We want to add a barrel grill to the patio range: an open charcoal grill that looks like a barrel cut lengthwise, for people who feed ten or so at a time and want to set the heat by moving the food nearer to or further from the coals. Plan on 2,000 a year and a factory cost of about 100 euros. It has to stand in a patio bay 1.15 m long and 0.6 m deep, and two people must be able to carry it cold, so 30 kg at most. We're an ordinary metal fabricator: cutting, forming, machining, welding and painting in house, with the usual suppliers for castings, forgings, plating, plastics, timber, wire goods and standard hardware.

I'd like at least 550 x 330 mm of cooking surface, 0.8 to 1.05 m above the ground at its lowest, with 180 mm or more of height adjustment in steps of 25 mm or finer. Allow for 10 kg of food and 5 kg of charcoal, plus somewhere beside the fire to carve, good for another 10 kg. The cook has tongs in one hand, so the height must be changed with the other, using no more than 30 N. It must stay where it's put and hold at least twice the pull of the full load. If the hand slips, the food mustn't drop more than 50 mm.

It lives outdoors and gets rained on. Embers mustn't fall on the paving, the cooking surface must come off for washing, and the grill must stand safely on a 10 degree slope with the food up high.

The designer's answer:

**What has to be carried, and where**

The loads are 100 N on the cooking surface, 50 N on the fire and 100 N on a carving board. The food must move up and down with one hand, which rules out notched brackets at the ends: lifting a loaded grate of some 14 kg off them takes two hands over the coals. So I hang the grate from a hoist.

Two posts, one at each end, carry everything: the bowl between them, a shaft across their tops, and splayed feet below. A separate stand under the bowl would still need posts for the shaft.

**Why the barrel is not a real drum**

Halving a 200 litre drum is the obvious start. It is about 880 mm long. The crank adds 120 mm at one end and the board 177 mm at the other, which makes 1,177 mm against a bay of 1,150. So I make my own bowl, 715 mm over its ends and 444 mm across.

A plain half-round of that width would be only 222 mm deep. Air slots below the fire would then sit where the wall is nearly a floor, and embers would drop through. I use three tangent arcs, 404, 194 and 404 mm in radius, which give a depth of 299 mm and steep flanks. Twelve slots of 70 x 3 mm go through the back flank, away from the cook, about 98 mm or more above the floor. The wall is so steep there that each is open 0.3 mm at most, seen from above. The floor is shut except for an M8 drain plug, which comes out for washing and for rain.

The shell is 1.2 mm DC01. Shell and end walls weigh about 8 kg; in 2 mm sheet they would weigh 13.6 kg and take the grill past 30 kg. Beading rolls suit a closed round body, and this one is neither. At 2,000 a year I press the trough, its hoops, ribs and end flanges together, then pierce the slots from the side.

The end walls are drawn with a 16 mm recess and a rim that is rolled shut round the shell's flange, then welded inside. Flat ends would be simpler, but the recess makes room for the end rails and the grate's guides.

The rim is 30 x 30 x 2 angle. The long rails run on past the board-side post and carry a pine board, 470 x 150 x 20 mm, clear of the fire. With the whole 100 N at the tip of one rail, 182 mm out, the angle sees 18,200 / 468 = 39 MPa, or about 50 with its sideways bending.

**Coals and cooking surface**

The fire grate is seventeen 6 mm rods on three flat bars, mitred to lie on the bowl's flanks. It stays bare, since paint would burn off. Its top is 181 mm below the lowered cooking surface. Five kilos of charcoal, at about 0.3 kg/l, lies some 80 mm deep, so food starts about 100 mm from it.

The cooking surface is bought stainless expanded metal, 656 x 378 mm, edged with stainless flat bar. It lies loose on plates in the corners of a painted angle frame and lifts out for washing. If all the food stood at the middle of one long edge bar, that bar would see 100 x 662 / 4 / 112.5 = 147 MPa. Cold 304 stands about 210, but at 300 °C only about 110, so the bar must be 20 mm deep instead of 15, which brings it to 83 MPa.

Stainless throughout would be pleasant outdoors. At roughly 3 euros a kilo extra on 21 kg of painted steel, it would use up some 60 of the 100 euros. Only the washable panel, the spring and the drain plug get it.

**Lifting it level**

One chain in the middle would let the grate tip end to end. Two chains on one shaft lift both ends together. They are bought 3 x 16 mm link chain and wind straight onto a 12 mm bar, so one turn takes up π x (12 + 11) = 72 mm. The shaft's eyes stand 85 mm inboard of the grate's, so the turns lie side by side.

Food on the front half still tips the grate forwards. Four angle guides straddle the posts with 1.5 mm of play a side. The moment is 98 N x 95 mm = 9.3 N m. Over guides 130 mm long that is 71 N at each end, and at a friction of 0.45 a drag of about 65 N, against 142 N of food and grate. Guides as short as the frame's own 30 mm would drag with about 280 N, and the grate would hang up.

The crank is the same bar bent twice, so there is no joint to slip. With a 140 mm throw, the load alone asks 142 x 11.5 / 140 = 12 N. I estimate 22 N with friction and food on one side.

**Holding it, and catching it**

A ratchet and pawl would hold. But lowering means keeping the pawl off with one hand and the crank with the other, and the cook has only one free. Instead the whole shaft slides. A 3 mm disc on it has four keyhole slots, and a headed pin stands out of the crank post. The cook winds up a little, pulls the crank outward, turns it and lets go. A spring draws the next slot over the pin's head, and the load turns the slot's narrow throat in behind the head. After that a tug on the crank moves the shaft 1 mm and no more.

Four slots give steps of 18 mm. Three would give 24 mm with plumb chains, and more near the top, where the chains lean.

The load's torque is 142 N x 11.5 mm = 1.6 N m, and about 2 near the top. I size the lock for 5 N m. At the pin's 15 mm radius that is 333 N, which bends the 5 mm neck with 333 x 2 / 12.3 = 54 MPa and the 6 mm shank with 55 MPa. The pin is S355.

The disc clears the pin after 5.2 mm. I allow 12 mm of travel, because a welded frame may be 3 mm wide and the fire's heat may add 1.4 mm. The disc may also catch only halfway, so cones at the throat's mouth and under the head let the load draw it home.

**Making and joining**

Posts, feet, rails and guides are sawn from stock tube and angle, and small plates are laser-cut. The bushes are turned brass, with a pocket for the spring, and have 0.5 mm of play on the shaft. Their seats are reamed in line after welding.

The bowl is welded up with its rim, then each stand; then the stands are welded to the bowl, with the stretcher between them. The grate frame goes down between the posts before the lift stops and lock pin are welded on. The shaft is fed through with its disc, and the chains are threaded on their eyes as these are welded. Paint comes next, with chains, threads and journals masked. Spring, end stop, plug, board, handle sleeve, fire grate and cooking panel follow. Two screws from below go through the handle's tube and clamp the sleeve's halves on it.

**Check against the brief**

The model that follows lacks the load brake asked for here; the brake, the chain test and the changes named below hold up its release.

- Bay: met. 1,011 mm long, 1,023 with the crank pulled out, and 508 deep over the feet, against 1,150 x 600.
- Mass: met by adding up the pieces, at about 27.1 kg; the brake and the other changes must stay within the 2.9 kg left.
- Cooking surface: met, 656 x 378 mm against 550 x 330.
- Height: met, 917 mm at its lowest, within 800 to 1,050.
- Adjustment: 220 mm of travel between the stops. The highest lock that leaves room to wind free may be some 27 mm lower, so I count on about 190 mm; to be tested. Steps are 18 mm, and I estimate 21 near the top; to be measured against 25. Travel and steps must be measured again with the brake.
- Food, charcoal and board loads: the food's is missed on a hot edge bar until that is deepened. The board's is met, about 50 MPa against S235's 235; the charcoal puts about 3 N on each rod, or 2 MPa, where mild steel at 700 °C keeps some 50. The mesh between its bars is to be tested.
- Hand force: turning is an estimated 22 N, to be tested, but with the 29 N spring to hold back it takes √(22² + 29²) = 36 N, which misses 30 N. The outward pull misses 30 N: with a full load at rest it is 29 N of spring plus 0.2 x 142 N of friction, nearly 60 N, and more with the food at the board end. It falls once the shaft turns. The brake named below does away with the pull.
- Holding twice the load: the sliding lock meets it, 5 N m against about 2, but the brake that replaces it is still to be tested, as are the chains' welded eyes.
- Slipped hand: with the food spread out, an estimated 27 to 42 mm of drop, to be tested. With all of it at the crank end this is missed: the leaning chains push the shaft outward harder than the spring draws it back, and the disc does not catch. In perhaps 4 to 11 of 100 slips the disc may hang on the edge of the pin's head until the crank is touched. A stronger spring would make the pull worse, so a load brake as in hand winches, which the load itself clamps, must replace the sliding lock, with the crank parted from the shaft to work it. It has to hold 5 N m, turn either way with 30 N at most, be tested wet and with the bare grate, and be costed.
- Slope: the loaded centre of mass is about 0.85 m up and the toes 252 mm out, so it tips at an estimated 16 degrees; to be tested.
- Embers: only the 0.3 mm openings face upward; to be tested with fine sparks.
- Rain: with the plug out, the drain empties all but a few millimetres held in the hoops and behind the ribs. That rusts the sheet, so both must fade out towards the floor.
- Washing: met, the panel lifts out.
- Cost: not costed; parts, labour and press tools must be added up before release. Painted mild steel and stock sections serve it; the brake, which ends the one-piece crank, does not.

Some weak spots stay open. The steel of the carry handle reaches an estimated 70 °C, so it is for the cold grill only. Someone will grasp it hot all the same, so it has a split pine sleeve, about 6 mm thick at its thinnest round the tube and 3 mm over the screws' points. I estimate its outside at 55 °C; to be measured. The screws' heads get as hot as the tube and lie only 1.5 mm inside the sleeve's underside, where a fingertip may still touch them; to be tried, with a thicker base that sinks them deeper. The handle's arms are bare and must be covered too. The sleeve stands 50 mm off the post to keep the fingers clear; with the handle 20 mm further in, that would be 30 mm. There is no handle at the board end, where the second person lifts by the long rails; a grip must be added. The zinc-plated chains wind on painted steel and will wear the paint off, so the shaft must become stainless. The painted grate frame stays over the fire; its paint must be proved at that heat, or the frame changed likewise. Forcing the crank against the lift stops can strain the chains. One that parts drops the food, so chains and eyes must be tested with a hard push on the crank, and so must the shaft, which may bend first; thicker chains would make the crank heavier to turn. Some 90 N on the crank already brings both chains to their rated 55 kg, so a slipping clutch must come with the brake.

design.py (build123d, millimetres) builds the pieces and their assembly, and ends with product, the parts list, where each made piece names the folder of its shop programs. Its other words: bodies: what moves as one, the first standing still; joins: how the copies of a body hold; joints: a tree, each at 0 in the pose drawn; after: joints that move first; holds_by: the pair that keeps a setting, or hand, or load; stops: copies that meet at the end of a range; couples: gears, screws, belts and cables; springs: their two ends; order: each copy with the way it comes from, and how far; show: about six seconds of the product at work; set: formed after fitting; slings: cloth or cord fast to two bodies; in_place: wound, tied or threaded where it sits; carries: the load of its use; yearly: how many are made in a year; spec: the ratings, loads, sizes and flows of such a product; turn: leaves its place by turning.

FILE: design.py
"""Half-drum charcoal grill: a crank winds two chains on its shaft and lifts the grate."""

from math import acos, asin, atan, cos, degrees, hypot, radians, sin, sqrt, tan

from build123d import *


# Stand
WALL = 2  # of tubes, rails and caps
TUBE_R = 3  # outside corner of all tubes
HEIGHT = 1220
POST = 25  # square tube, also the stretcher
FOOT_W, BEAM_H, LEG_H = 30, 50, 40  # foot tubes
FOOT_Z = 135  # top of the foot beams
KNEE_Y, TOE_Y = 200, 252
SPLAY = 26  # of the legs, from upright
TOE_CAP_H = 24
STRETCHER_Z = 153
VENT_D = 5  # vents and drains closed tubes
SCROLL_D = 5
# A bent path lists straight lengths and bends (degrees to the left, centre-line radius).
SCROLL_PATH = [4, (-130, 13), (-75, 40), (-115, 19), (-32, 60), 105, (27, 55), (115, 19), (60, 48), (150, 17), 4]

# Bowl
BOWL_L = 715  # over the chimes, and between the posts
SIDE_R, BOTTOM_R, SIDE_ANGLE = 404, 194, 30  # the three arcs of the shell's outside
SHEET_T = 1.2  # shell and end walls
HOOP_X, HOOP_W, HOOP_H = 124, 26, 7
RIBS, RIB_W, RIB_DEPTH = 3, 30, 4.5  # beside each hoop
RECESS = 16  # of the end wall behind its chime
HEAD_R, CHIME_R = 3, 2.4  # inside radii
SEAM_INSET = 5.5  # from the chime's end to the root of the shell's flange, which it is rolled round
AIR_L, AIR_W, AIR_X = 70, 3, (-282, -55, 55, 282)  # air slots in the back flank, so narrow that the steep wall shuts them from above
AIR_DEPTHS = (182, 190, 198)  # from the bowl's edge: under the fire, and well above the ash
DRAIN_HOLE, PLUG_D, NUT_H = 10.5, 8, 6.5  # rain drain for a weld nut DIN 929 M8; its plug stays in for cooking
RIM, RIM_W, RIM_Z = 30, 464, 887  # angle size, frame width, top of the frame
RAIL_END_X = 530
SPACER_W, SPACER_T = 20, 10  # tube that holds the end rail off the post, clear of the guides
HANDLE, HANDLE_W, HANDLE_END_X = 20, 170, -460  # handle for carrying the cold grill
SLEEVE_L, SLEEVE_W, SLEEVE_R, SLEEVE_TOP, SLEEVE_BASE = 124, 34, 12, 17, 9  # split pine sleeve on the handle, with so much wood above and below the tube
SLEEVE_PLAY, SLEEVE_GAP = 0.5, 2  # on each side of the tube, and between the halves
SLEEVE_PITCH, SLEEVE_SCREW_L, SLEEVE_SINK_D, SLEEVE_SINK = 80, 38, 9, 5  # the screws' heads are sunk, since they get as hot as the tube

# Fire grate: it lies on the bowl's flanks and lifts out through the rim
FIRE_DEPTH = 155  # from the bowl's edge down to the rods
FIRE_ROD_D, FIRE_ROD_L, FIRE_ROD_PITCH, FIRE_RODS = 6, 625, 21, 17
BEARER_T, BEARER_H, BEARER_PITCH, BEARERS = 3, 20, 280, 3

# Side board
BOARD_L, BOARD_W, BOARD_T, BOARD_R = 470, 150, 20, 1.5
BOARD_X = 459
SCREW_PITCH_X, SCREW_PITCH_Y = 80, 424
SCREW_D, SCREW_L, SCREW_HOLE, PILOT_D, PILOT_DEPTH = 4.2, 16, 5.5, 2.8, 15

# Grate
GRATE_L, GRATE_W, GRATE_H, GRATE_FLANGE = 708, 434, 30, 20
CORNER = 75  # plates in the frame's corners; the mesh panel lies on them with room to grow, and lifts out for washing
MESH_T, MESH_PITCH, MESH_COUNT = 1.5, (41, 14), (16, 27)
DIAMOND_L, DIAMOND_W = 32, 11
BAR_X, BAR_T, BAR_H = 140, 3, 15  # flat bars on edge, under the mesh and round its cut edges
GUIDE, GUIDE_T, GUIDE_TOP_Z = 20, 3, 950
GUIDE_H = 130  # long enough not to wedge with the food on one side
GUIDE_PLAY = 1.5  # on each side of the post

# Hoist
SHAFT_D, SHAFT_CHAMFER, SHAFT_Z = 12, 1, 1204
CRANK_X, CRANK_THROW, CRANK_R, GRIP_L = -407, 140, 18, 70
BUSH_D, BUSH_NOSE, BUSH_FLANGE_D, BUSH_FLANGE_T, BUSH_CHAMFER = 18, 3, 20, 2, 0.5
BUSH_BORE, BUSH_TIGHT = 12.5, 0.05  # greased, with play for a welded frame; pressed into reamed holes
POCKET_D, POCKET_DEPTH = 16, 18  # in the bush, for the return spring
SPRING_WIRE, SPRING_D, SPRING_COILS, SPRING_FREE = 1.2, 15.2, 8, 53  # 19 N locked, 29 N pulled
DISC_T, DISC_BORE, LOCK_D = 3, 12.2, 44
LOCK_R, LOCK_SLOTS, SLOT_W, SLOT_ARC = 15, 4, 9.2, 30  # ring of keyhole slots in the lock disc; their wide part passes the pin's head
THROAT_W, THROAT_ARC = 6, 16  # their narrow end, which the load turns in behind the head
RAMP_ANGLE, LAND = 30, 0.3  # cones at the throat's mouth and under the head: by them the load draws a half-caught disc home
PIN_D, PIN_HOLE, PIN_TAIL = 6, 6.2, 3  # the lock pin stands out of both faces of the post
PIN_HEAD_D, PIN_HEAD_T, NECK_D, NECK_L, COLLAR_T = 8, 1.2, 5, 4.5, 1.5  # its outer end, which the collar locates on the post
PULL = 12  # end play of the shaft: 5.2 frees the lock, and the welded frame and the fire's heat may take 4.4 more
STOP_D, STOP_T = 28, 4
STOP_SCREW_D, STOP_HOLE, STOP_SINK = 4, 4.5, 9  # for a countersunk screw ISO 10642 M4
TAP_DEPTH, TAP_DRILL_D, TAP_DRILL_DEPTH = 10, 3.3, 13  # in the shaft's end
STROKE = 220
LUG_W, LUG_T, LUG_H = 10, 6, 15  # behind each post; it stops the guide at the top of the stroke
EYE_D, EYE_R, EYE_LEG = 4, 6, 8  # a wire U, welded on by both legs
LINK_D, LINK_PITCH, LINK_W, LINKS = 3, 16, 11, 17  # chain to DIN 5685 A, whose short links wind more evenly than long ones
LINK_SAG, LINK_PLAY, CHAIN_SLACK = 1, 0.02, 0.6  # with the grate down: degrees and play from link to link, and slack in all
SHOW_TURN, SHOW_EASE = 900, 30  # a setting for slow cooking, and the turn that brings the disc out from behind the pin's head

# Sizes that follow
POST_X = (BOWL_L + POST) / 2
POST_FACE_X = POST_X + POST / 2
POST_L = HEIGHT - WALL - FOOT_Z
BEAM_MITRE = degrees(atan(LEG_H / BEAM_H / cos(radians(SPLAY)) - tan(radians(SPLAY))))
LEG_MITRE = 90 - SPLAY - BEAM_MITRE
LEG_L = FOOT_Z / cos(radians(SPLAY))
BOWL_HALF_W = SIDE_R - (SIDE_R - BOTTOM_R) * cos(radians(SIDE_ANGLE))
BOWL_Z = RIM_Z - WALL
BOWL_PATH = [(SIDE_ANGLE, SIDE_R), (180 - 2 * SIDE_ANGLE, BOTTOM_R), (SIDE_ANGLE, SIDE_R)]
SHELL_L = BOWL_L - 2 * SEAM_INSET
CHIME_LIP = [(-90, CHIME_R), CHIME_R - SHEET_T]  # rolled down until its edge bears on the shell
HEAD_INSET = 2 * SHEET_T + HEAD_R  # from the shell's outside to the flat of the end wall
BOWL_FLOOR_Z = BOWL_Z - BOTTOM_R - (SIDE_R - BOTTOM_R) * sin(radians(SIDE_ANGLE))  # outside
AIR_SLOTS = [(x, -depth) for x in AIR_X for depth in AIR_DEPTHS]
BEARER_TOP, BEARER_FOOT = (sqrt((SIDE_R - SHEET_T) ** 2 - depth**2) - SIDE_R + BOWL_HALF_W for depth in (FIRE_DEPTH, FIRE_DEPTH + BEARER_H))  # half lengths
BEARER_MITRE = degrees(atan((BEARER_TOP - BEARER_FOOT) / BEARER_H))
FIRE_Z = BOWL_Z - FIRE_DEPTH
RAIL_L = BOWL_L / 2 + RAIL_END_X
RAIL_X = RAIL_END_X - RAIL_L / 2
RAIL_HOLES = [(end * (BOARD_X - RAIL_X) + side * SCREW_PITCH_X / 2, (RIM_W - SCREW_PITCH_Y) / 2, 0) for end in (-1, 1) for side in (-1, 1)]
END_RAIL_L = RIM_W - 2 * RIM
ARM_L = -HANDLE_END_X - BOWL_L / 2 + RECESS - HANDLE / 2
HANDLE_Z = RIM_Z - RIM - HANDLE / 2
SLEEVE_SCREW_Z = HANDLE_Z - HANDLE / 2 - SLEEVE_BASE + SLEEVE_SINK
GRATE_Z = RIM_Z + GRATE_H
MESH_Z = GRATE_Z - MESH_T
MESH_L, MESH_W = (pitch * count for pitch, count in zip(MESH_PITCH, MESH_COUNT))
MESH_RAIL_L = MESH_L + 2 * BAR_T
BAR_END_X = (MESH_L + BAR_T) / 2
BUSH_L = POST + BUSH_NOSE  # under the flange
BUSH_FACE_X = POST_FACE_X + BUSH_FLANGE_T
SPRING_L = POCKET_DEPTH + PULL
PIN_OUT = PIN_HEAD_T + NECK_L + COLLAR_T
PIN_L = PIN_OUT + POST + PIN_TAIL
PIN_FLAT_D = PIN_HEAD_D - 2 * (PIN_HEAD_T - LAND) * tan(radians(RAMP_ANGLE))  # square face under the head, which holds the disc
RAMP_D = SLOT_W + 2 * (DISC_T - LAND) * tan(radians(RAMP_ANGLE))
SHAFT_END_X = BUSH_FACE_X + PULL
CRANK_PATH = [SHAFT_END_X - CRANK_X - CRANK_R, (90, CRANK_R), CRANK_THROW - 2 * CRANK_R, (-90, CRANK_R), GRIP_L - CRANK_R]
EYE_PATH = [EYE_LEG, (-180, EYE_R), EYE_LEG]
EYE_SEAT = EYE_R - EYE_D / 2
CHAIN_SPAN = LINK_PITCH * sin(radians(LINKS * LINK_SAG / 2)) / sin(radians(LINK_SAG / 2)) + 2 * EYE_SEAT - CHAIN_SLACK
CHAIN_TOP_Z = SHAFT_Z - SHAFT_D / 2 - EYE_LEG
CHAIN_SLANT = degrees(acos((CHAIN_TOP_Z - GRATE_Z - EYE_LEG) / CHAIN_SPAN))
GRATE_EYE_X = (GRATE_L - GRATE_FLANGE) / 2
SHAFT_EYE_X = GRATE_EYE_X - CHAIN_SPAN * sin(radians(CHAIN_SLANT))
LIFT_PER_DEGREE = radians(1) * (SHAFT_D + LINK_W) / 2  # the chains wind on the bare shaft
LOCK_TURN = THROAT_ARC + 2 * degrees(asin((THROAT_W - NECK_D) / 4 / LOCK_R))  # the end of a throat rests on the pin's neck


def bent_path(steps, heading, start=(0, 0)):
    """A path of straights and tangent bends in the XY plane."""
    point, way = Vector(start), Vector(heading)
    with BuildLine() as path:
        for step in steps:
            edge = JernArc(point, way, step[1], step[0]) if isinstance(step, tuple) else Line(point, point + way * step)
            point, way = edge @ 1, edge % 1
    return path.wire()


def bent_rod(diameter, path):
    with BuildPart() as rod:
        with BuildSketch(Plane(path @ 0, z_dir=path % 0)):
            Circle(diameter / 2)
        sweep(path=path)
    return rod.part


def tube_section(width, height):
    with BuildSketch() as section:
        RectangleRounded(width, height, TUBE_R)
        RectangleRounded(width - 2 * WALL, height - 2 * WALL, TUBE_R - WALL, mode=Mode.SUBTRACT)
    return section.sketch


def angle_section(width, height, wall=WALL):
    # Stock angle with a sharp heel
    with BuildSketch() as section:
        Rectangle(width, wall, align=Align.MIN)
        Rectangle(wall, height, align=Align.MIN)
    return section.sketch


def sheet_section(path, thickness):
    """Sheet metal that lies on the left of a path."""
    with BuildSketch() as section:
        with BuildLine() as end:
            Line(path @ 0, path @ 0 + (path % 0).rotate(Axis.Z, 90) * thickness)
        sweep(end.edge(), path)
    return section.sketch


def saw_cut(point, facing, mitre=0, bevel=0):
    """The plane of a saw cut across x, facing the piece that is kept."""
    return Plane(point, z_dir=Vector(1, -tan(radians(mitre)), -tan(radians(bevel))) * facing)


def make_post(lock=False):
    with BuildPart() as post:
        with BuildSketch():
            add(tube_section(POST, POST))
        extrude(amount=POST_L)
        with Locations(Plane.YZ.shift_origin((0, 0, SHAFT_Z - FOOT_Z))):
            Hole(BUSH_D / 2)
            if lock:
                with Locations((0, -LOCK_R)):
                    Hole(PIN_HOLE / 2)
    return post.part


def make_board_post():
    return make_post()


def make_crank_post():
    return make_post(lock=True)


def make_post_cap():
    with BuildPart() as cap:
        with BuildSketch():
            RectangleRounded(POST, POST, TUBE_R)
        extrude(amount=WALL)
    return cap.part


def make_post_spacer():
    with BuildPart() as spacer:
        with BuildSketch():
            add(tube_section(SPACER_T, SPACER_W))
        extrude(amount=WALL - RIM)
    return spacer.part


def make_lift_stop():
    with BuildPart() as lug:
        with BuildSketch():
            Rectangle(LUG_W, LUG_T)
        extrude(amount=LUG_H)
    return lug.part


def make_foot_beam():
    with BuildPart() as beam:
        with BuildSketch(Plane.YZ):
            with Locations((0, -BEAM_H / 2)):
                add(tube_section(FOOT_W, BEAM_H))
        extrude(amount=KNEE_Y, both=True)
        for side in (-1, 1):
            split(bisect_by=saw_cut((side * KNEE_Y, 0, 0), -side, bevel=side * BEAM_MITRE))
        Hole(VENT_D / 2, depth=WALL)  # drains the post into the legs
    return beam.part


def make_leg():
    """Along x from the knee, its outer face up."""
    outward = Vector(sin(radians(SPLAY)), 0, cos(radians(SPLAY)))
    with BuildPart() as leg:
        with BuildSketch(Plane.YZ):
            with Locations((0, -LEG_H / 2)):
                add(tube_section(FOOT_W, LEG_H))
        extrude(amount=LEG_L)
        split(bisect_by=saw_cut((0, 0, 0), 1, bevel=-LEG_MITRE))
        split(bisect_by=saw_cut((LEG_L, 0, 0), -1, bevel=SPLAY))
        split(bisect_by=Plane(outward * (TOE_Y - KNEE_Y), z_dir=-outward))  # upright toe
    return leg.part


def make_toe_cap():
    with BuildPart() as cap:
        with BuildSketch():
            RectangleRounded(FOOT_W, TOE_CAP_H, WALL)
        extrude(amount=WALL)
    return cap.part


def make_stretcher():
    with BuildPart() as stretcher:
        with BuildSketch(Plane.YZ):
            add(tube_section(POST, POST))
        extrude(amount=BOWL_L / 2, both=True)
        with Locations((0, 0, -POST / 2)):
            Hole(VENT_D / 2, depth=WALL)
    return stretcher.part


def scroll_path():
    """Placed so that the rod touches the post at x = 0 and the foot beam at y = 0."""
    corner = bent_path(SCROLL_PATH, (0, -1)).bounding_box().min
    return bent_path(SCROLL_PATH, (0, -1), (SCROLL_D / 2 - corner.X, SCROLL_D / 2 - corner.Y))


def make_scroll():
    return bent_rod(SCROLL_D, scroll_path())


def bead(width, height):
    """Three tangent arcs that leave a line to its left and come back to it."""
    angle = 2 * degrees(atan(2 * height / width))
    radius = hypot(width / 2, height) ** 2 / (4 * abs(height))
    return [(angle, radius), (-2 * angle, radius), (angle, radius)]


def bowl_path(inset=0):
    """The bowl's section across x, from the front edge down to the back edge."""
    steps = [(angle, radius - inset) for angle, radius in BOWL_PATH]
    return Plane.YZ * bent_path(steps, (0, -1), (inset - BOWL_HALF_W, 0))


def bowl_face(inset):
    with BuildSketch() as face:
        with BuildLine():
            add(Plane.YZ.to_local_coords(bowl_path(inset)))
            Line((inset - BOWL_HALF_W, 0), (BOWL_HALF_W - inset, 0))
        make_face()
    return face.sketch


def shell_path():
    """The outside of the shell along its front edge: ribs pressed in, hoops and end flanges pressed out."""
    plain = SHELL_L / 2 - HOOP_X - HOOP_W / 2 - RIBS * RIB_W
    half = [(-90, CHIME_R), plain, *bead(RIB_W, RIB_DEPTH) * RIBS, *bead(HOOP_W, -HOOP_H)]
    return bent_path([*half, 2 * HOOP_X - HOOP_W, *reversed(half)], (0, 1), (-SHELL_L / 2 - CHIME_R, -BOWL_HALF_W - CHIME_R))


def make_bowl_shell(pierced=True):
    # A drum's body is rolled and beaded; this half is pressed
    with BuildPart() as shell:
        with BuildSketch():
            add(sheet_section(shell_path(), SHEET_T))
        sweep(path=bowl_path())
        if pierced:
            with BuildSketch(Plane.XZ):
                with Locations(*AIR_SLOTS):
                    SlotOverall(AIR_L, AIR_W)
            extrude(amount=-BOWL_HALF_W, mode=Mode.SUBTRACT)
            Hole(DRAIN_HOLE / 2)
    return shell.part


def make_drain_nut():
    # Weld nut DIN 929 M8, its spigot in the drain hole
    across_flats, spigot_d, spigot_h = 14, 10.4, 0.8
    with BuildPart() as nut:
        with BuildSketch():
            RegularPolygon(across_flats / 2, 6, major_radius=False)
        extrude(amount=-NUT_H)
        with BuildSketch():
            Circle(spigot_d / 2)
        extrude(amount=spigot_h)
        Hole(PLUG_D / 2)
    return nut.part


def make_drain_plug():
    # ISO 4017 M8 x 8
    length, across_flats, head_h = 8, 13, 5.3
    with BuildPart() as plug:
        with BuildSketch():
            RegularPolygon(across_flats / 2, 6, major_radius=False)
        extrude(amount=head_h)
        with BuildSketch():
            Circle(PLUG_D / 2)
        extrude(amount=-length)
    return plug.part


def chime_path(lip=CHIME_LIP):
    # From the panel out along the shell, round its flange and down onto it: a single seam for a drum's double one
    steps = [(90, HEAD_R + SHEET_T), RECESS - HEAD_R - SHEET_T - CHIME_R, (-180, CHIME_R), *lip]
    return bent_path(steps, (0, -1), (-RECESS - SHEET_T, HEAD_INSET - BOWL_HALF_W))


def make_end_wall(lip=CHIME_LIP):
    """Half a drum head, with the end of its chime at x = 0."""
    with BuildPart() as wall:
        with BuildSketch():
            add(sheet_section(chime_path(lip), SHEET_T))
        sweep(path=bowl_path())
        with BuildSketch(Plane.YZ.offset(-RECESS)):
            add(bowl_face(HEAD_INSET))
        extrude(amount=-SHEET_T)
    return wall.part


def make_fire_bearer():
    with BuildPart() as bearer:
        with BuildSketch(Plane.XZ):
            Polygon((-BEARER_TOP, 0), (-BEARER_FOOT, -BEARER_H), (BEARER_FOOT, -BEARER_H), (BEARER_TOP, 0), align=None)
        extrude(amount=BEARER_T / 2, both=True)
    return bearer.part


def make_fire_rod():
    with BuildPart() as rod:
        with BuildSketch(Plane.YZ):
            Circle(FIRE_ROD_D / 2)
        extrude(amount=FIRE_ROD_L / 2, both=True)
    return rod.part


def make_rim_rail():
    # Drilled at both ends, so that it serves front and back; the spare holes lie under the grate
    with BuildPart() as rail:
        with BuildSketch(Plane.YZ):
            add(angle_section(RIM, RIM))
        extrude(amount=RAIL_L / 2, both=True)
        with Locations(*RAIL_HOLES):
            Hole(SCREW_HOLE / 2)
    return rail.part


def make_end_rail():
    with BuildPart() as rail:
        with BuildSketch(Plane.YZ):
            add(angle_section(RIM, RIM))
        extrude(amount=END_RAIL_L / 2, both=True)
    return rail.part


def make_handle_arm():
    with BuildPart() as arm:
        with BuildSketch(Plane.YZ):
            add(tube_section(HANDLE, HANDLE))
        extrude(amount=ARM_L + HANDLE / 2)
        split(bisect_by=saw_cut((ARM_L, 0, 0), -1, mitre=45))
    return arm.part


def make_handle_grip():
    with BuildPart() as grip:
        with BuildSketch(Plane.YZ):
            add(tube_section(HANDLE, HANDLE))
        extrude(amount=HANDLE_W / 2, both=True)
        for side in (-1, 1):
            split(bisect_by=saw_cut((side * (HANDLE_W - HANDLE) / 2, 0, 0), -side, mitre=side * 45))
        with GridLocations(SLEEVE_PITCH, 0, 2, 1):
            Hole(SCREW_HOLE / 2)
        with Locations((0, 0, -HANDLE / 2)):
            Hole(VENT_D / 2, depth=WALL)
    return grip.part


def make_sleeve_half(cover):
    """Along x, with the face of the handle's tube at z = 0."""
    with BuildPart() as half:
        with BuildSketch(Plane.YZ):
            with Locations((0, -HANDLE / 2)):
                RectangleRounded(SLEEVE_W, HANDLE + 2 * cover, SLEEVE_R)
                Rectangle(HANDLE + 2 * SLEEVE_PLAY, HANDLE, mode=Mode.SUBTRACT)
        extrude(amount=SLEEVE_L / 2, both=True)
        split(bisect_by=Plane.XY.offset((SLEEVE_GAP - HANDLE) / 2))
    return half.part


def make_sleeve_top():
    with BuildPart() as top:
        add(make_sleeve_half(SLEEVE_TOP))
        with GridLocations(SLEEVE_PITCH, 0, 2, 1):
            Hole(PILOT_D / 2, depth=PILOT_DEPTH)
    return top.part


def make_sleeve_base():
    with BuildPart() as base:
        add(make_sleeve_half(SLEEVE_BASE))
        Hole(VENT_D / 2)  # under the tube's own drain
        with Locations((0, 0, SLEEVE_BASE)):
            with GridLocations(SLEEVE_PITCH, 0, 2, 1):
                CounterBoreHole(SCREW_HOLE / 2, SLEEVE_SINK_D / 2, SLEEVE_SINK)
    return base.part


def make_side_board():
    with BuildPart() as board:
        with BuildSketch(Plane.XZ):
            with Locations((0, BOARD_T / 2)):
                RectangleRounded(BOARD_W, BOARD_T, BOARD_R)
        extrude(amount=BOARD_L / 2, both=True)
        with GridLocations(SCREW_PITCH_X, SCREW_PITCH_Y, 2, 2):
            Hole(PILOT_D / 2, depth=PILOT_DEPTH)
    return board.part

def make_board_screw(length=SCREW_L):
    # Pan-head screw
    head_r, head_h, point = 4, 3.5, 3.4
    with BuildPart() as screw:
        with BuildSketch(Plane.XZ):
            Polygon((0, -length), (0.4, -length), (SCREW_D / 2, point - length), (SCREW_D / 2, 0), (head_r, 0), (head_r, head_h), (0, head_h), align=None)
        revolve(axis=Axis.Z)
        fillet(screw.edges().sort_by(Axis.Z)[-1], 1.5)
    return screw.part


def make_sleeve_screw():
    return make_board_screw(SLEEVE_SCREW_L)


def make_grate_rail(length):
    with BuildPart() as rail:
        with BuildSketch(Plane.YZ):
            add(angle_section(GRATE_FLANGE, GRATE_H))
        extrude(amount=length / 2, both=True)
        for side in (-1, 1):
            split(bisect_by=saw_cut((side * length / 2, 0, 0), -side, mitre=-side * 45))
    return rail.part


def make_grate_side():
    return make_grate_rail(GRATE_L)


def make_grate_end():
    return make_grate_rail(GRATE_W)


def make_grate_corner():
    with BuildPart() as corner:
        with BuildSketch():
            Polygon((0, 0), (CORNER, 0), (0, CORNER), align=None)
        extrude(amount=WALL)
    return corner.part


def make_cooking_mesh():
    """Flattened expanded metal, sheared through its knuckles."""
    with BuildSketch() as diamond:
        Polygon((DIAMOND_L / 2, 0), (0, DIAMOND_W / 2), (-DIAMOND_L / 2, 0), (0, -DIAMOND_W / 2))
    along, across = MESH_COUNT
    with BuildSketch() as outline:
        Rectangle(MESH_L, MESH_W)
        with Locations(*GridLocations(MESH_PITCH[0], MESH_W, along + 1, 2), *GridLocations(MESH_L, MESH_PITCH[1], 2, across - 1)):
            add(diamond.sketch, mode=Mode.SUBTRACT)
    places = [*GridLocations(*MESH_PITCH, along, across), *GridLocations(*MESH_PITCH, along - 1, across - 1)]
    with BuildPart() as mesh:
        extrude(Face(outline.wire(), [place * diamond.wire() for place in places]), amount=MESH_T, dir=(0, 0, 1), clean=False)
    return mesh.part


def make_mesh_bar(length=MESH_W):
    with BuildPart() as bar:
        with BuildSketch(Plane.YZ):
            Rectangle(BAR_T, BAR_H)
        extrude(amount=length / 2, both=True)
    return bar.part


def make_mesh_rail():
    return make_mesh_bar(MESH_RAIL_L)


def make_grate_guide():
    with BuildPart() as guide:
        with BuildSketch():
            add(angle_section(GUIDE, GUIDE, GUIDE_T))
        extrude(amount=GUIDE_H / 2, both=True)
    return guide.part


def crank_path():
    return bent_path(CRANK_PATH, (-1, 0))


def make_crank_shaft():
    with BuildPart() as shaft:
        add(bent_rod(SHAFT_D, crank_path()))
        chamfer(shaft.faces().filter_by(GeomType.PLANE).edges(), SHAFT_CHAMFER)
        with Locations(Plane.YZ):
            Hole(STOP_SCREW_D / 2, depth=TAP_DEPTH)
            Hole(TAP_DRILL_D / 2, depth=TAP_DRILL_DEPTH)
    return shaft.part

def make_shaft_bush():
    with BuildPart() as bush:
        with BuildSketch():
            Circle((BUSH_D + BUSH_TIGHT) / 2)
        extrude(amount=-BUSH_L)
        chamfer(bush.edges().sort_by(Axis.Z)[0], BUSH_CHAMFER)
        with BuildSketch():
            Circle(BUSH_FLANGE_D / 2)
        extrude(amount=BUSH_FLANGE_T)
        with Locations((0, 0, BUSH_FLANGE_T)):
            CounterBoreHole(BUSH_BORE / 2, POCKET_D / 2, POCKET_DEPTH)
    return bush.part


def make_return_spring():
    with BuildPart() as spring:
        with BuildSketch():
            Circle(SPRING_D / 2)
            Circle(SPRING_D / 2 - SPRING_WIRE, mode=Mode.SUBTRACT)
        extrude(amount=SPRING_L)
    return spring.part


def make_lock_disc(ramps=True):
    """Its outer face is at z = 0."""
    slot, throat = (CenterArc((0, 0), LOCK_R, 0, arc) for arc in (SLOT_ARC, -THROAT_ARC))
    with BuildPart() as disc:
        with BuildSketch():
            Circle(LOCK_D / 2)
            Circle(DISC_BORE / 2, mode=Mode.SUBTRACT)
            with PolarLocations(0, LOCK_SLOTS, start_angle=-90):
                SlotArc(slot, SLOT_W, mode=Mode.SUBTRACT)
                SlotArc(throat, THROAT_W, mode=Mode.SUBTRACT)
        extrude(amount=DISC_T)
        if ramps:
            with Locations(Rot(X=180)), PolarLocations(LOCK_R, LOCK_SLOTS, start_angle=90):
                CounterSinkHole(SLOT_W / 2, RAMP_D / 2, counter_sink_angle=2 * RAMP_ANGLE)
    return disc.part


def make_end_stop():
    with BuildPart() as stop:
        with BuildSketch():
            Circle(STOP_D / 2)
        extrude(amount=STOP_T)
        with Locations((0, 0, STOP_T)):
            CounterSinkHole(STOP_HOLE / 2, STOP_SINK / 2, counter_sink_angle=90)
    return stop.part


def make_stop_screw():
    # ISO 10642 M4 x 12
    length, head_r, socket_af, socket_depth = 12, 4.48, 2.5, 1.5
    with BuildPart() as screw:
        with BuildSketch(Plane.XZ):
            Polygon((0, -length), (STOP_SCREW_D / 2, -length), (STOP_SCREW_D / 2, STOP_SCREW_D / 2 - head_r), (head_r, 0), (0, 0), align=None)
        revolve(axis=Axis.Z)
        with BuildSketch():
            RegularPolygon(socket_af / 2, 6, major_radius=False)
        extrude(amount=-socket_depth, mode=Mode.SUBTRACT)
    return screw.part


def make_lock_pin():
    head, neck, collar_z = PIN_HEAD_D / 2, NECK_D / 2, PIN_HEAD_T + NECK_L
    with BuildPart() as pin:
        with BuildSketch(Plane.XZ):
            Polygon((0, 0), (head, 0), (head, LAND), (PIN_FLAT_D / 2, PIN_HEAD_T), (neck, PIN_HEAD_T), (neck, collar_z),
                    (head, collar_z), (head, PIN_OUT), (PIN_D / 2, PIN_OUT), (PIN_D / 2, PIN_L), (0, PIN_L), align=None)
        revolve(axis=Axis.Z)
    return pin.part


def eye_path():
    return bent_path(EYE_PATH, (0, 1), (-EYE_R, 0))


def make_chain_eye():
    return bent_rod(EYE_D, eye_path())


def make_chain():
    """Welded link chain; it hangs from an eye whose middle is the origin."""
    end_r = (LINK_W - LINK_D) / 2
    side = LINK_PITCH + LINK_D - 2 * end_r
    loop = bent_path([side, (180, end_r)] * 2, (0, -1), (-end_r, LINK_D / 2 - end_r))
    link = (Plane.XZ * bent_rod(LINK_D, loop)).solid()
    place, links = Rot(Y=(LINKS - 1) * LINK_SAG / 2) * Pos(Z=-EYE_SEAT), []
    for i in range(LINKS):
        links.append(place * Rot(Z=90 * (i + 1)) * link)
        place *= Pos(Z=LINK_PLAY - LINK_PITCH) * Rot(Y=-LINK_SAG)
    return Part(links)


if __name__ == "__main__":
    post_cap, foot_beam, leg, toe_cap, scroll = make_post_cap(), make_foot_beam(), make_leg(), make_toe_cap(), make_scroll()
    end_wall, end_rail, handle_arm, screw = make_end_wall(), make_end_rail(), make_handle_arm(), make_board_screw()
    grate_side, grate_end, mesh_bar, guide = make_grate_side(), make_grate_end(), make_mesh_bar(), make_grate_guide()
    rim_rail, eye, chain, bush = make_rim_rail(), make_chain_eye(), make_chain(), make_shaft_bush()
    spacer, lug, corner, mesh_rail = make_post_spacer(), make_lift_stop(), make_grate_corner(), make_mesh_rail()
    bearer, fire_rod, sleeve_screw = make_fire_bearer(), make_fire_rod(), make_sleeve_screw()
    ends = [Rot(Z=180), Rot(Z=0)]  # crank end, board end
    feet = [Pos(x, 0) * Rot(Z=turn) for x in (-POST_X, POST_X) for turn in (-90, 90)]  # x points along each half of a foot
    across_x = Rot(X=90) * Rot(Y=90)
    assembly = Compound(children=[
        Pos(-POST_X, 0, FOOT_Z) * make_crank_post(),  # Crank post-1
        Pos(POST_X, 0, FOOT_Z) * make_board_post(),  # Board post-1
        *[end * Pos(POST_X, 0, HEIGHT - WALL) * post_cap for end in ends],  # Post cap
        *[end * Pos(POST_X, 0, FOOT_Z) * Rot(Z=90) * foot_beam for end in ends],  # Foot beam
        *[foot * Pos(KNEE_Y, 0, FOOT_Z) * Rot(Y=90 - SPLAY) * leg for foot in feet],  # Leg
        *[foot * Pos(TOE_Y, 0, TOE_CAP_H / 2) * across_x * toe_cap for foot in feet],  # Toe cap
        *[foot * Pos(POST / 2, 0, FOOT_Z) * Rot(X=90) * scroll for foot in feet],  # Scroll
        Pos(0, 0, STRETCHER_Z) * make_stretcher(),  # Stretcher-1
        Pos(0, 0, BOWL_Z) * make_bowl_shell(),  # Bowl shell-1
        Pos(0, 0, BOWL_FLOOR_Z) * make_drain_nut(),  # Drain nut-1
        Pos(0, 0, BOWL_FLOOR_Z - NUT_H) * Rot(X=180) * make_drain_plug(),  # Drain plug-1
        *[end * Pos(BOWL_L / 2, 0, BOWL_Z) * end_wall for end in ends],  # End wall
        *[Pos(X=RAIL_X) * end * Pos(0, RIM_W / 2, RIM_Z) * Rot(X=180) * rim_rail for end in ends],  # Rim rail
        *[end * Pos(BOWL_L / 2 - SPACER_T, 0, RIM_Z) * Rot(Z=90) * Rot(Y=180) * end_rail for end in ends],  # End rail
        *[end * Pos((BOWL_L - SPACER_T) / 2, 0, RIM_Z) * spacer for end in ends],  # Post spacer
        *[Pos(RECESS - BOWL_L / 2, 0, HANDLE_Z) * Rot(flip, 0, 180) * Pos(Y=(HANDLE_W - HANDLE) / 2) * handle_arm for flip in (0, 180)],  # Handle arm
        Pos(HANDLE_END_X + HANDLE / 2, 0, HANDLE_Z) * Rot(Z=90) * make_handle_grip(),  # Handle grip-1
        Pos(HANDLE_END_X + HANDLE / 2, 0, HANDLE_Z + HANDLE / 2) * Rot(Z=90) * make_sleeve_top(),  # Sleeve top-1
        Pos(HANDLE_END_X + HANDLE / 2, 0, HANDLE_Z - HANDLE / 2) * Rot(X=180) * Rot(Z=90) * make_sleeve_base(),  # Sleeve base-1
        *[Pos(HANDLE_END_X + HANDLE / 2, 0, SLEEVE_SCREW_Z) * at * Rot(X=180) * sleeve_screw for at in GridLocations(0, SLEEVE_PITCH, 1, 2)],  # Sleeve screw
        *[Pos(Z=FIRE_Z) * at * Rot(Z=90) * bearer for at in GridLocations(BEARER_PITCH, 0, BEARERS, 1)],  # Fire bearer
        *[Pos(Z=FIRE_Z + FIRE_ROD_D / 2) * at * fire_rod for at in GridLocations(0, FIRE_ROD_PITCH, 1, FIRE_RODS)],  # Fire rod
        *[Pos(x, (POST + LUG_T) / 2, GUIDE_TOP_Z + STROKE) * lug for x in (-POST_X, POST_X)],  # Lift stop
        Pos(-POST_FACE_X - PIN_OUT, 0, SHAFT_Z - LOCK_R) * across_x * make_lock_pin(),  # Lock pin-1
        *[end * Pos(POST_FACE_X, 0, SHAFT_Z) * across_x * bush for end in ends],  # Shaft bush
        Pos(BOARD_X, 0, RIM_Z) * make_side_board(),  # Side board-1
        *[Pos(BOARD_X, 0, RIM_Z - WALL) * at * Rot(X=180) * screw for at in GridLocations(SCREW_PITCH_X, SCREW_PITCH_Y, 2, 2)],  # Board screw
        *[end * Pos(0, GRATE_W / 2, GRATE_Z) * Rot(X=180) * grate_side for end in ends],  # Grate side
        *[end * Pos(GRATE_L / 2, 0, GRATE_Z) * Rot(Z=90) * Rot(Y=180) * grate_end for end in ends],  # Grate end
        *[end * Pos(GRATE_L / 2 - WALL, side * (GRATE_W / 2 - WALL), GRATE_Z - BAR_H - WALL) * Rot(Z=turn) * corner
          for end in ends for side, turn in ((-1, 90), (1, 180))],  # Grate corner
        Pos(0, 0, MESH_Z) * make_cooking_mesh(),  # Cooking mesh-1
        *[end * Pos(x, 0, top - BAR_H / 2) * Rot(Z=90) * mesh_bar for x, top in ((BAR_X, MESH_Z), (BAR_END_X, GRATE_Z)) for end in ends],  # Mesh bar
        *[end * Pos(0, (MESH_W + BAR_T) / 2, GRATE_Z - BAR_H / 2) * mesh_rail for end in ends],  # Mesh rail
        *[end * Pos(GRATE_L / 2, 0, GUIDE_TOP_Z - GUIDE_H / 2) * Rot(X=flip) * Pos(Y=POST / 2 + GUIDE_PLAY) * guide
          for end in ends for flip in (0, 180)],  # Grate guide
        *[end * Pos(GRATE_EYE_X, 0, GRATE_Z) * Rot(X=90) * eye for end in ends],  # Chain eye
        Pos(SHAFT_END_X, 0, SHAFT_Z) * Rot(X=90) * make_crank_shaft(),  # Crank shaft-1
        Pos(-BUSH_FACE_X - DISC_T, 0, SHAFT_Z) * across_x * Rot(Z=LOCK_TURN) * make_lock_disc(),  # Lock disc-1
        Pos(SHAFT_END_X - SPRING_L, 0, SHAFT_Z) * across_x * make_return_spring(),  # Return spring-1
        Pos(SHAFT_END_X, 0, SHAFT_Z) * across_x * make_end_stop(),  # End stop-1
        Pos(SHAFT_END_X + STOP_T, 0, SHAFT_Z) * across_x * make_stop_screw(),  # Stop screw with thread lock-1
        *[end * Pos(SHAFT_EYE_X, 0, SHAFT_Z - SHAFT_D / 2) * Rot(X=-90) * eye for end in ends],  # Chain eye
        *[end * Pos(SHAFT_EYE_X, 0, CHAIN_TOP_Z) * Rot(Y=-CHAIN_SLANT) * chain for end in ends],  # Chain
    ])


def copies(name, *numbers):
    return [f"{name}-{n}" for n in numbers]


def welds(copy, *others):
    return [[copy, other, "weld"] for other in others]


def put(way, travel, *names):
    return {"put": list(names), "from": way, "travel": travel}


def made(material, finish, *names):
    return {name: {"folder": name.lower().replace(" ", "_"), "material": material, "finish": finish} for name in names}


LEFT, RIGHT, FRONT, BACK, BELOW, ABOVE = [-1, 0, 0], [1, 0, 0], [0, -1, 0], [0, 1, 0], [0, 0, -1], [0, 0, 1]
STANDS = [(1, "Crank post-1", 1, 2), (2, "Board post-1", 3, 4)]  # number, post, front and back leg
FIRE_BEARERS, FIRE_BED = copies("Fire bearer", *range(1, BEARERS + 1)), copies("Fire rod", *range(1, FIRE_RODS + 1))
MESH_BARS, MESH_RAILS, CORNERS = copies("Mesh bar", 1, 2, 3, 4), copies("Mesh rail", 1, 2), copies("Grate corner", 1, 2, 3, 4)

product = {
    "name": "Half-drum charcoal barbecue grill",
    "yearly": 2000,
    "pieces": {  # the paint is a heat-resistant stove paint, put on before the spring, plug, board, sleeve, fire grate and mesh panel, with chains, threads and journals masked
        **made("mild steel S235", "black paint", "Crank post", "Board post", "Post cap", "Post spacer", "Lift stop", "Foot beam", "Leg", "Toe cap",
               "Scroll", "Stretcher", "Rim rail", "End rail", "Handle arm", "Handle grip", "Grate side", "Grate end", "Grate corner", "Grate guide",
               "Chain eye", "Crank shaft", "Lock disc", "End stop"),
        **made("structural steel S355", "black paint", "Lock pin"),
        **made("steel DC01", "black paint", "Bowl shell"),
        "End wall": {"folder": "end_wall", "material": "steel DC01", "finish": "black paint", "set": True},
        "Drain nut": {"bought": "hexagon weld nut DIN 929 M8, unplated", "material": "mild steel", "finish": "black paint", "grams": 6,
                      "threads": [{"male": False, "d": PLUG_D, "pitch": 1.25, "from": [0, 0, 0], "to": [0, 0, -NUT_H]}]},
        "Drain plug": {"bought": "ISO4017 M8x8", "material": "stainless steel 304", "finish": "stainless steel"},
        "Shaft bush": {"folder": "shaft_bush", "material": "brass C360", "finish": "black paint", "inside": "brass"},
        **made("mild steel S235", "steel", "Fire bearer", "Fire rod"),
        **made("stainless steel 304", "stainless steel", "Mesh bar", "Mesh rail", "Return spring"),
        "Cooking mesh": {"bought": f"flattened expanded metal {MESH_PITCH[0]} x {MESH_PITCH[1]} x {MESH_T}, cut to {MESH_L} x {MESH_W}",
                         "material": "stainless steel 304", "finish": "stainless steel", "grams": 1140},
        "Stop screw with thread lock": {"bought": "ISO10642 M4x12", "finish": "blackened steel"},
        **made("pine", "pine", "Side board", "Sleeve top", "Sleeve base"),
        "Board screw": {"bought": "TAPPING 4.2x16"},
        "Sleeve screw": {"bought": "TAPPING 4.2x38"},
        "Chain": {"bought": "link chain DIN5685-A 3 x 16, 17 links, 55 kg, zinc-plated", "material": "mild steel", "finish": "zinc steel", "grams": 44.5},
    },
    "bodies": {
        "frame": ["Crank post-1"],
        "crank": ["Crank shaft-1", "Lock disc-1", "End stop-1", "Stop screw with thread lock-1", *copies("Chain eye", 3, 4)],
        "grate": [*copies("Grate side", 1, 2), *copies("Grate end", 1, 2), *CORNERS, "Cooking mesh-1", *MESH_BARS, *MESH_RAILS,
                  *copies("Grate guide", 1, 2, 3, 4), *copies("Chain eye", 1, 2), *copies("Chain", 1, 2)],
    },
    "joins": [  # MIG welds: a full seam inside each end wall, and tacks under the rim and on rods and scrolls; TIG on the stainless panel; the drain nut is projection-welded
        *[join for n, post, front, back in STANDS for join in [
            *welds(post, f"Foot beam-{n}", f"Post cap-{n}", f"Post spacer-{n}", f"Lift stop-{n}", f"End wall-{n}", "Stretcher-1", *copies("Scroll", front, back)),
            [f"Shaft bush-{n}", post, "press"],
            *welds(f"Foot beam-{n}", *copies("Leg", front, back), *copies("Scroll", front, back)),
            *welds(f"Leg-{front}", f"Toe cap-{front}"),
            *welds(f"Leg-{back}", f"Toe cap-{back}"),
            *welds(f"End wall-{n}", "Bowl shell-1", f"End rail-{n}"),
            *welds(f"End rail-{n}", *copies("Rim rail", 1, 2), f"Post spacer-{n}"),
            *welds(f"Handle arm-{n}", "Handle grip-1", "End wall-1", "End rail-1"),
            *welds(f"Grate end-{n}", *copies("Grate side", 1, 2), *copies("Grate guide", front, back), *copies("Grate corner", front, back), f"Chain eye-{n}"),
            *welds(f"Grate side-{n}", *copies("Grate corner", 3 - n, 2 + n)),
            *welds(f"Mesh rail-{n}", *MESH_BARS),
            *[[f"Mesh bar-{n + 2}", corner, "rests"] for corner in copies("Grate corner", front, back)],
            [f"Chain-{n}", f"Chain eye-{n}", "linked"],
            [f"Chain-{n}", f"Chain eye-{n + 2}", "linked"],
        ]],
        *welds("Bowl shell-1", *copies("Rim rail", 1, 2), "Drain nut-1"),
        *welds("Crank post-1", "Lock pin-1"),
        *welds("Crank shaft-1", "Lock disc-1", *copies("Chain eye", 3, 4)),
        *welds("Cooking mesh-1", *MESH_BARS, *MESH_RAILS),
        *[join for bearer in FIRE_BEARERS for join in [*welds(bearer, *FIRE_BED), [bearer, "Bowl shell-1", "rests"]]],
    ],
    "joints": [
        # The hand winds the disc out from behind the pin's head, and only then can pull the crank out to wind on.
        # Let go, the spring draws the next slot over the head, and the load turns its throat in behind it.
        {"name": "crank", "type": "turn-slide", "on": "frame", "moves": "crank", "at": [0, 0, SHAFT_Z], "axis": LEFT,
         "range": {"slide": [0, PULL], "turn": [0, STROKE / LIFT_PER_DEGREE]}, "after": {"crank.turn": SHOW_EASE, "crank.slide": PULL},
         "holds_by": ["Lock disc-1", "Lock pin-1"]},
        {"name": "lift", "type": "cord", "on": "frame", "moves": "grate", "at": [0, 0, SHAFT_Z], "axis": BELOW, "range": [-STROKE, 0]},
    ],
    "stops": [
        {"joint": "crank.slide", "at": 0, "between": ["Lock disc-1", "Shaft bush-1"]},
        {"joint": "crank.slide", "at": PULL, "between": ["End stop-1", "Shaft bush-2"]},
        {"joint": "lift", "at": 0, "between": ["Grate side-1", "Rim rail-1"]},
        {"joint": "lift", "at": -STROKE, "between": ["Grate guide-3", "Lift stop-2"]},
    ],
    "springs": [{"copy": "Return spring-1", "from": ["frame", [SHAFT_END_X - SPRING_L, 0, SHAFT_Z]], "to": ["crank", [SHAFT_END_X, 0, SHAFT_Z]]}],
    "couples": [{"follows": "lift", "drive": "crank.turn", "ratio": -LIFT_PER_DEGREE, "drum": "Crank shaft-1"}],
    "slings": [["Chain-1", "crank", "grate"], ["Chain-2", "crank", "grate"]],

    "order": [
        {"put": ["Bowl shell-1"]},
        put(BELOW, 20, "Drain nut-1"),
        put(LEFT, 30, "End wall-1"),
        put(RIGHT, 30, "End wall-2"),
        put(ABOVE, 40, *copies("Rim rail", 1, 2)),
        put(ABOVE, 40, *copies("End rail", 1, 2)),
        put(ABOVE, 40, *copies("Post spacer", 1, 2)),
        *[{"group": f"stand {n}", "steps": [
            {"put": [f"Foot beam-{n}"]},
            put(BELOW, 60, *copies("Leg", front, back)),
            put(FRONT, 20, f"Toe cap-{front}"),
            put(BACK, 20, f"Toe cap-{back}"),
            put(ABOVE, 20, post),
            put(ABOVE, 20, f"Post cap-{n}"),
            put(FRONT, 40, f"Scroll-{front}"),
            put(BACK, 40, f"Scroll-{back}"),
        ]} for n, post, front, back in STANDS],
        put(LEFT, 60, "@stand 1"),
        put(RIGHT, 40, "Stretcher-1"),
        put(RIGHT, 200, "@stand 2"),
        put(LEFT, 60, *copies("Handle arm", 1, 2)),
        put(LEFT, 40, "Handle grip-1"),
        {"group": "grate", "steps": [
            {"put": ["Grate side-1"]},
            put(BACK, 40, *copies("Grate end", 1, 2)),
            put(BACK, 40, "Grate side-2"),
            put(BELOW, 40, *CORNERS),
            put(ABOVE, 100, *copies("Grate guide", 1, 2, 3, 4)),
        ]},
        put(ABOVE, 420, "@grate"),
        put(BACK, 20, *copies("Lift stop", 1, 2)),
        put(LEFT, 40, "Lock pin-1"),
        put(LEFT, 40, "Shaft bush-1"),
        put(RIGHT, 40, "Shaft bush-2"),
        {"group": "crank", "steps": [{"put": ["Crank shaft-1"]}, put(RIGHT, 800, "Lock disc-1")]},
        put(LEFT, 800, "@crank") | {"turn": {"at": [0, 0, SHAFT_Z], "axis": LEFT, "angle": SHOW_EASE}},
        *[{"group": f"chain {n}", "steps": [  # the eyes go through the end links before they are welded on
            {"put": copies("Chain eye", n, n + 2)},
            {"put": [f"Chain-{n}"], "in_place": "threaded"},
        ]} for n in (1, 2)],
        put(FRONT, 40, "@chain 1"),
        put(FRONT, 40, "@chain 2"),
        put(RIGHT, 40, "Return spring-1"),
        put(RIGHT, 20, "End stop-1"),
        put(RIGHT, 20, "Stop screw with thread lock-1"),
        put(BELOW, 20, "Drain plug-1"),
        put(ABOVE, 40, "Side board-1"),
        put(BELOW, 30, *copies("Board screw", 1, 2, 3, 4)),
        put(ABOVE, 40, "Sleeve top-1"),
        put(BELOW, 40, "Sleeve base-1"),
        put(BELOW, 60, *copies("Sleeve screw", 1, 2)),
        {"group": "fire grate", "steps": [{"put": FIRE_BEARERS}, put(ABOVE, 20, *FIRE_BED)]},
        {"put": ["@fire grate"], "path": [[0, 0, 220], [0, -450, 0]]},
        {"group": "mesh panel", "steps": [{"put": MESH_RAILS}, put(ABOVE, 20, *MESH_BARS), put(ABOVE, 20, "Cooking mesh-1")]},
        {"put": ["@mesh panel"], "path": [[0, 0, 18], [0, -450, 0]]},
    ],
    "show": [{"move": {joint: value}, "seconds": seconds} for joint, value, seconds in [
        ("crank.turn", SHOW_EASE, 0.2), ("crank.slide", PULL, 0.3), ("crank.turn", SHOW_TURN + SHOW_EASE, 2.5),  # unlock and raise
        ("crank.slide", 0, 0.3), ("crank.turn", SHOW_TURN, 0.5),  # lock
        ("crank.turn", SHOW_TURN + SHOW_EASE, 0.2), ("crank.slide", PULL, 0.3), ("crank.turn", SHOW_EASE, 2),  # unlock and lower
        ("crank.slide", 0, 0.3), ("crank.turn", 0, 0.2),
    ]],
    "carries": [{"on": ["Cooking mesh-1"], "newtons": 100}, {"on": ["Side board-1"], "newtons": 100}, {"on": FIRE_BED, "newtons": 50}],
    "spec": {
        "use": "outdoor", "size": [None, None, HEIGHT], "grams": 27100,
        "work": [{"drive": "crank.turn", "by": "hand", "out": "lift", "travel": STROKE, "newtons": 100}],
        "loads": [  # the lock must hold 5 N m of run-back
            {"on": "Crank shaft-1", "newtons": 5000 / CRANK_THROW, "way": BACK, "at": [CRANK_X - GRIP_L / 2, 0, SHAFT_Z - CRANK_THROW]}],
    },
}
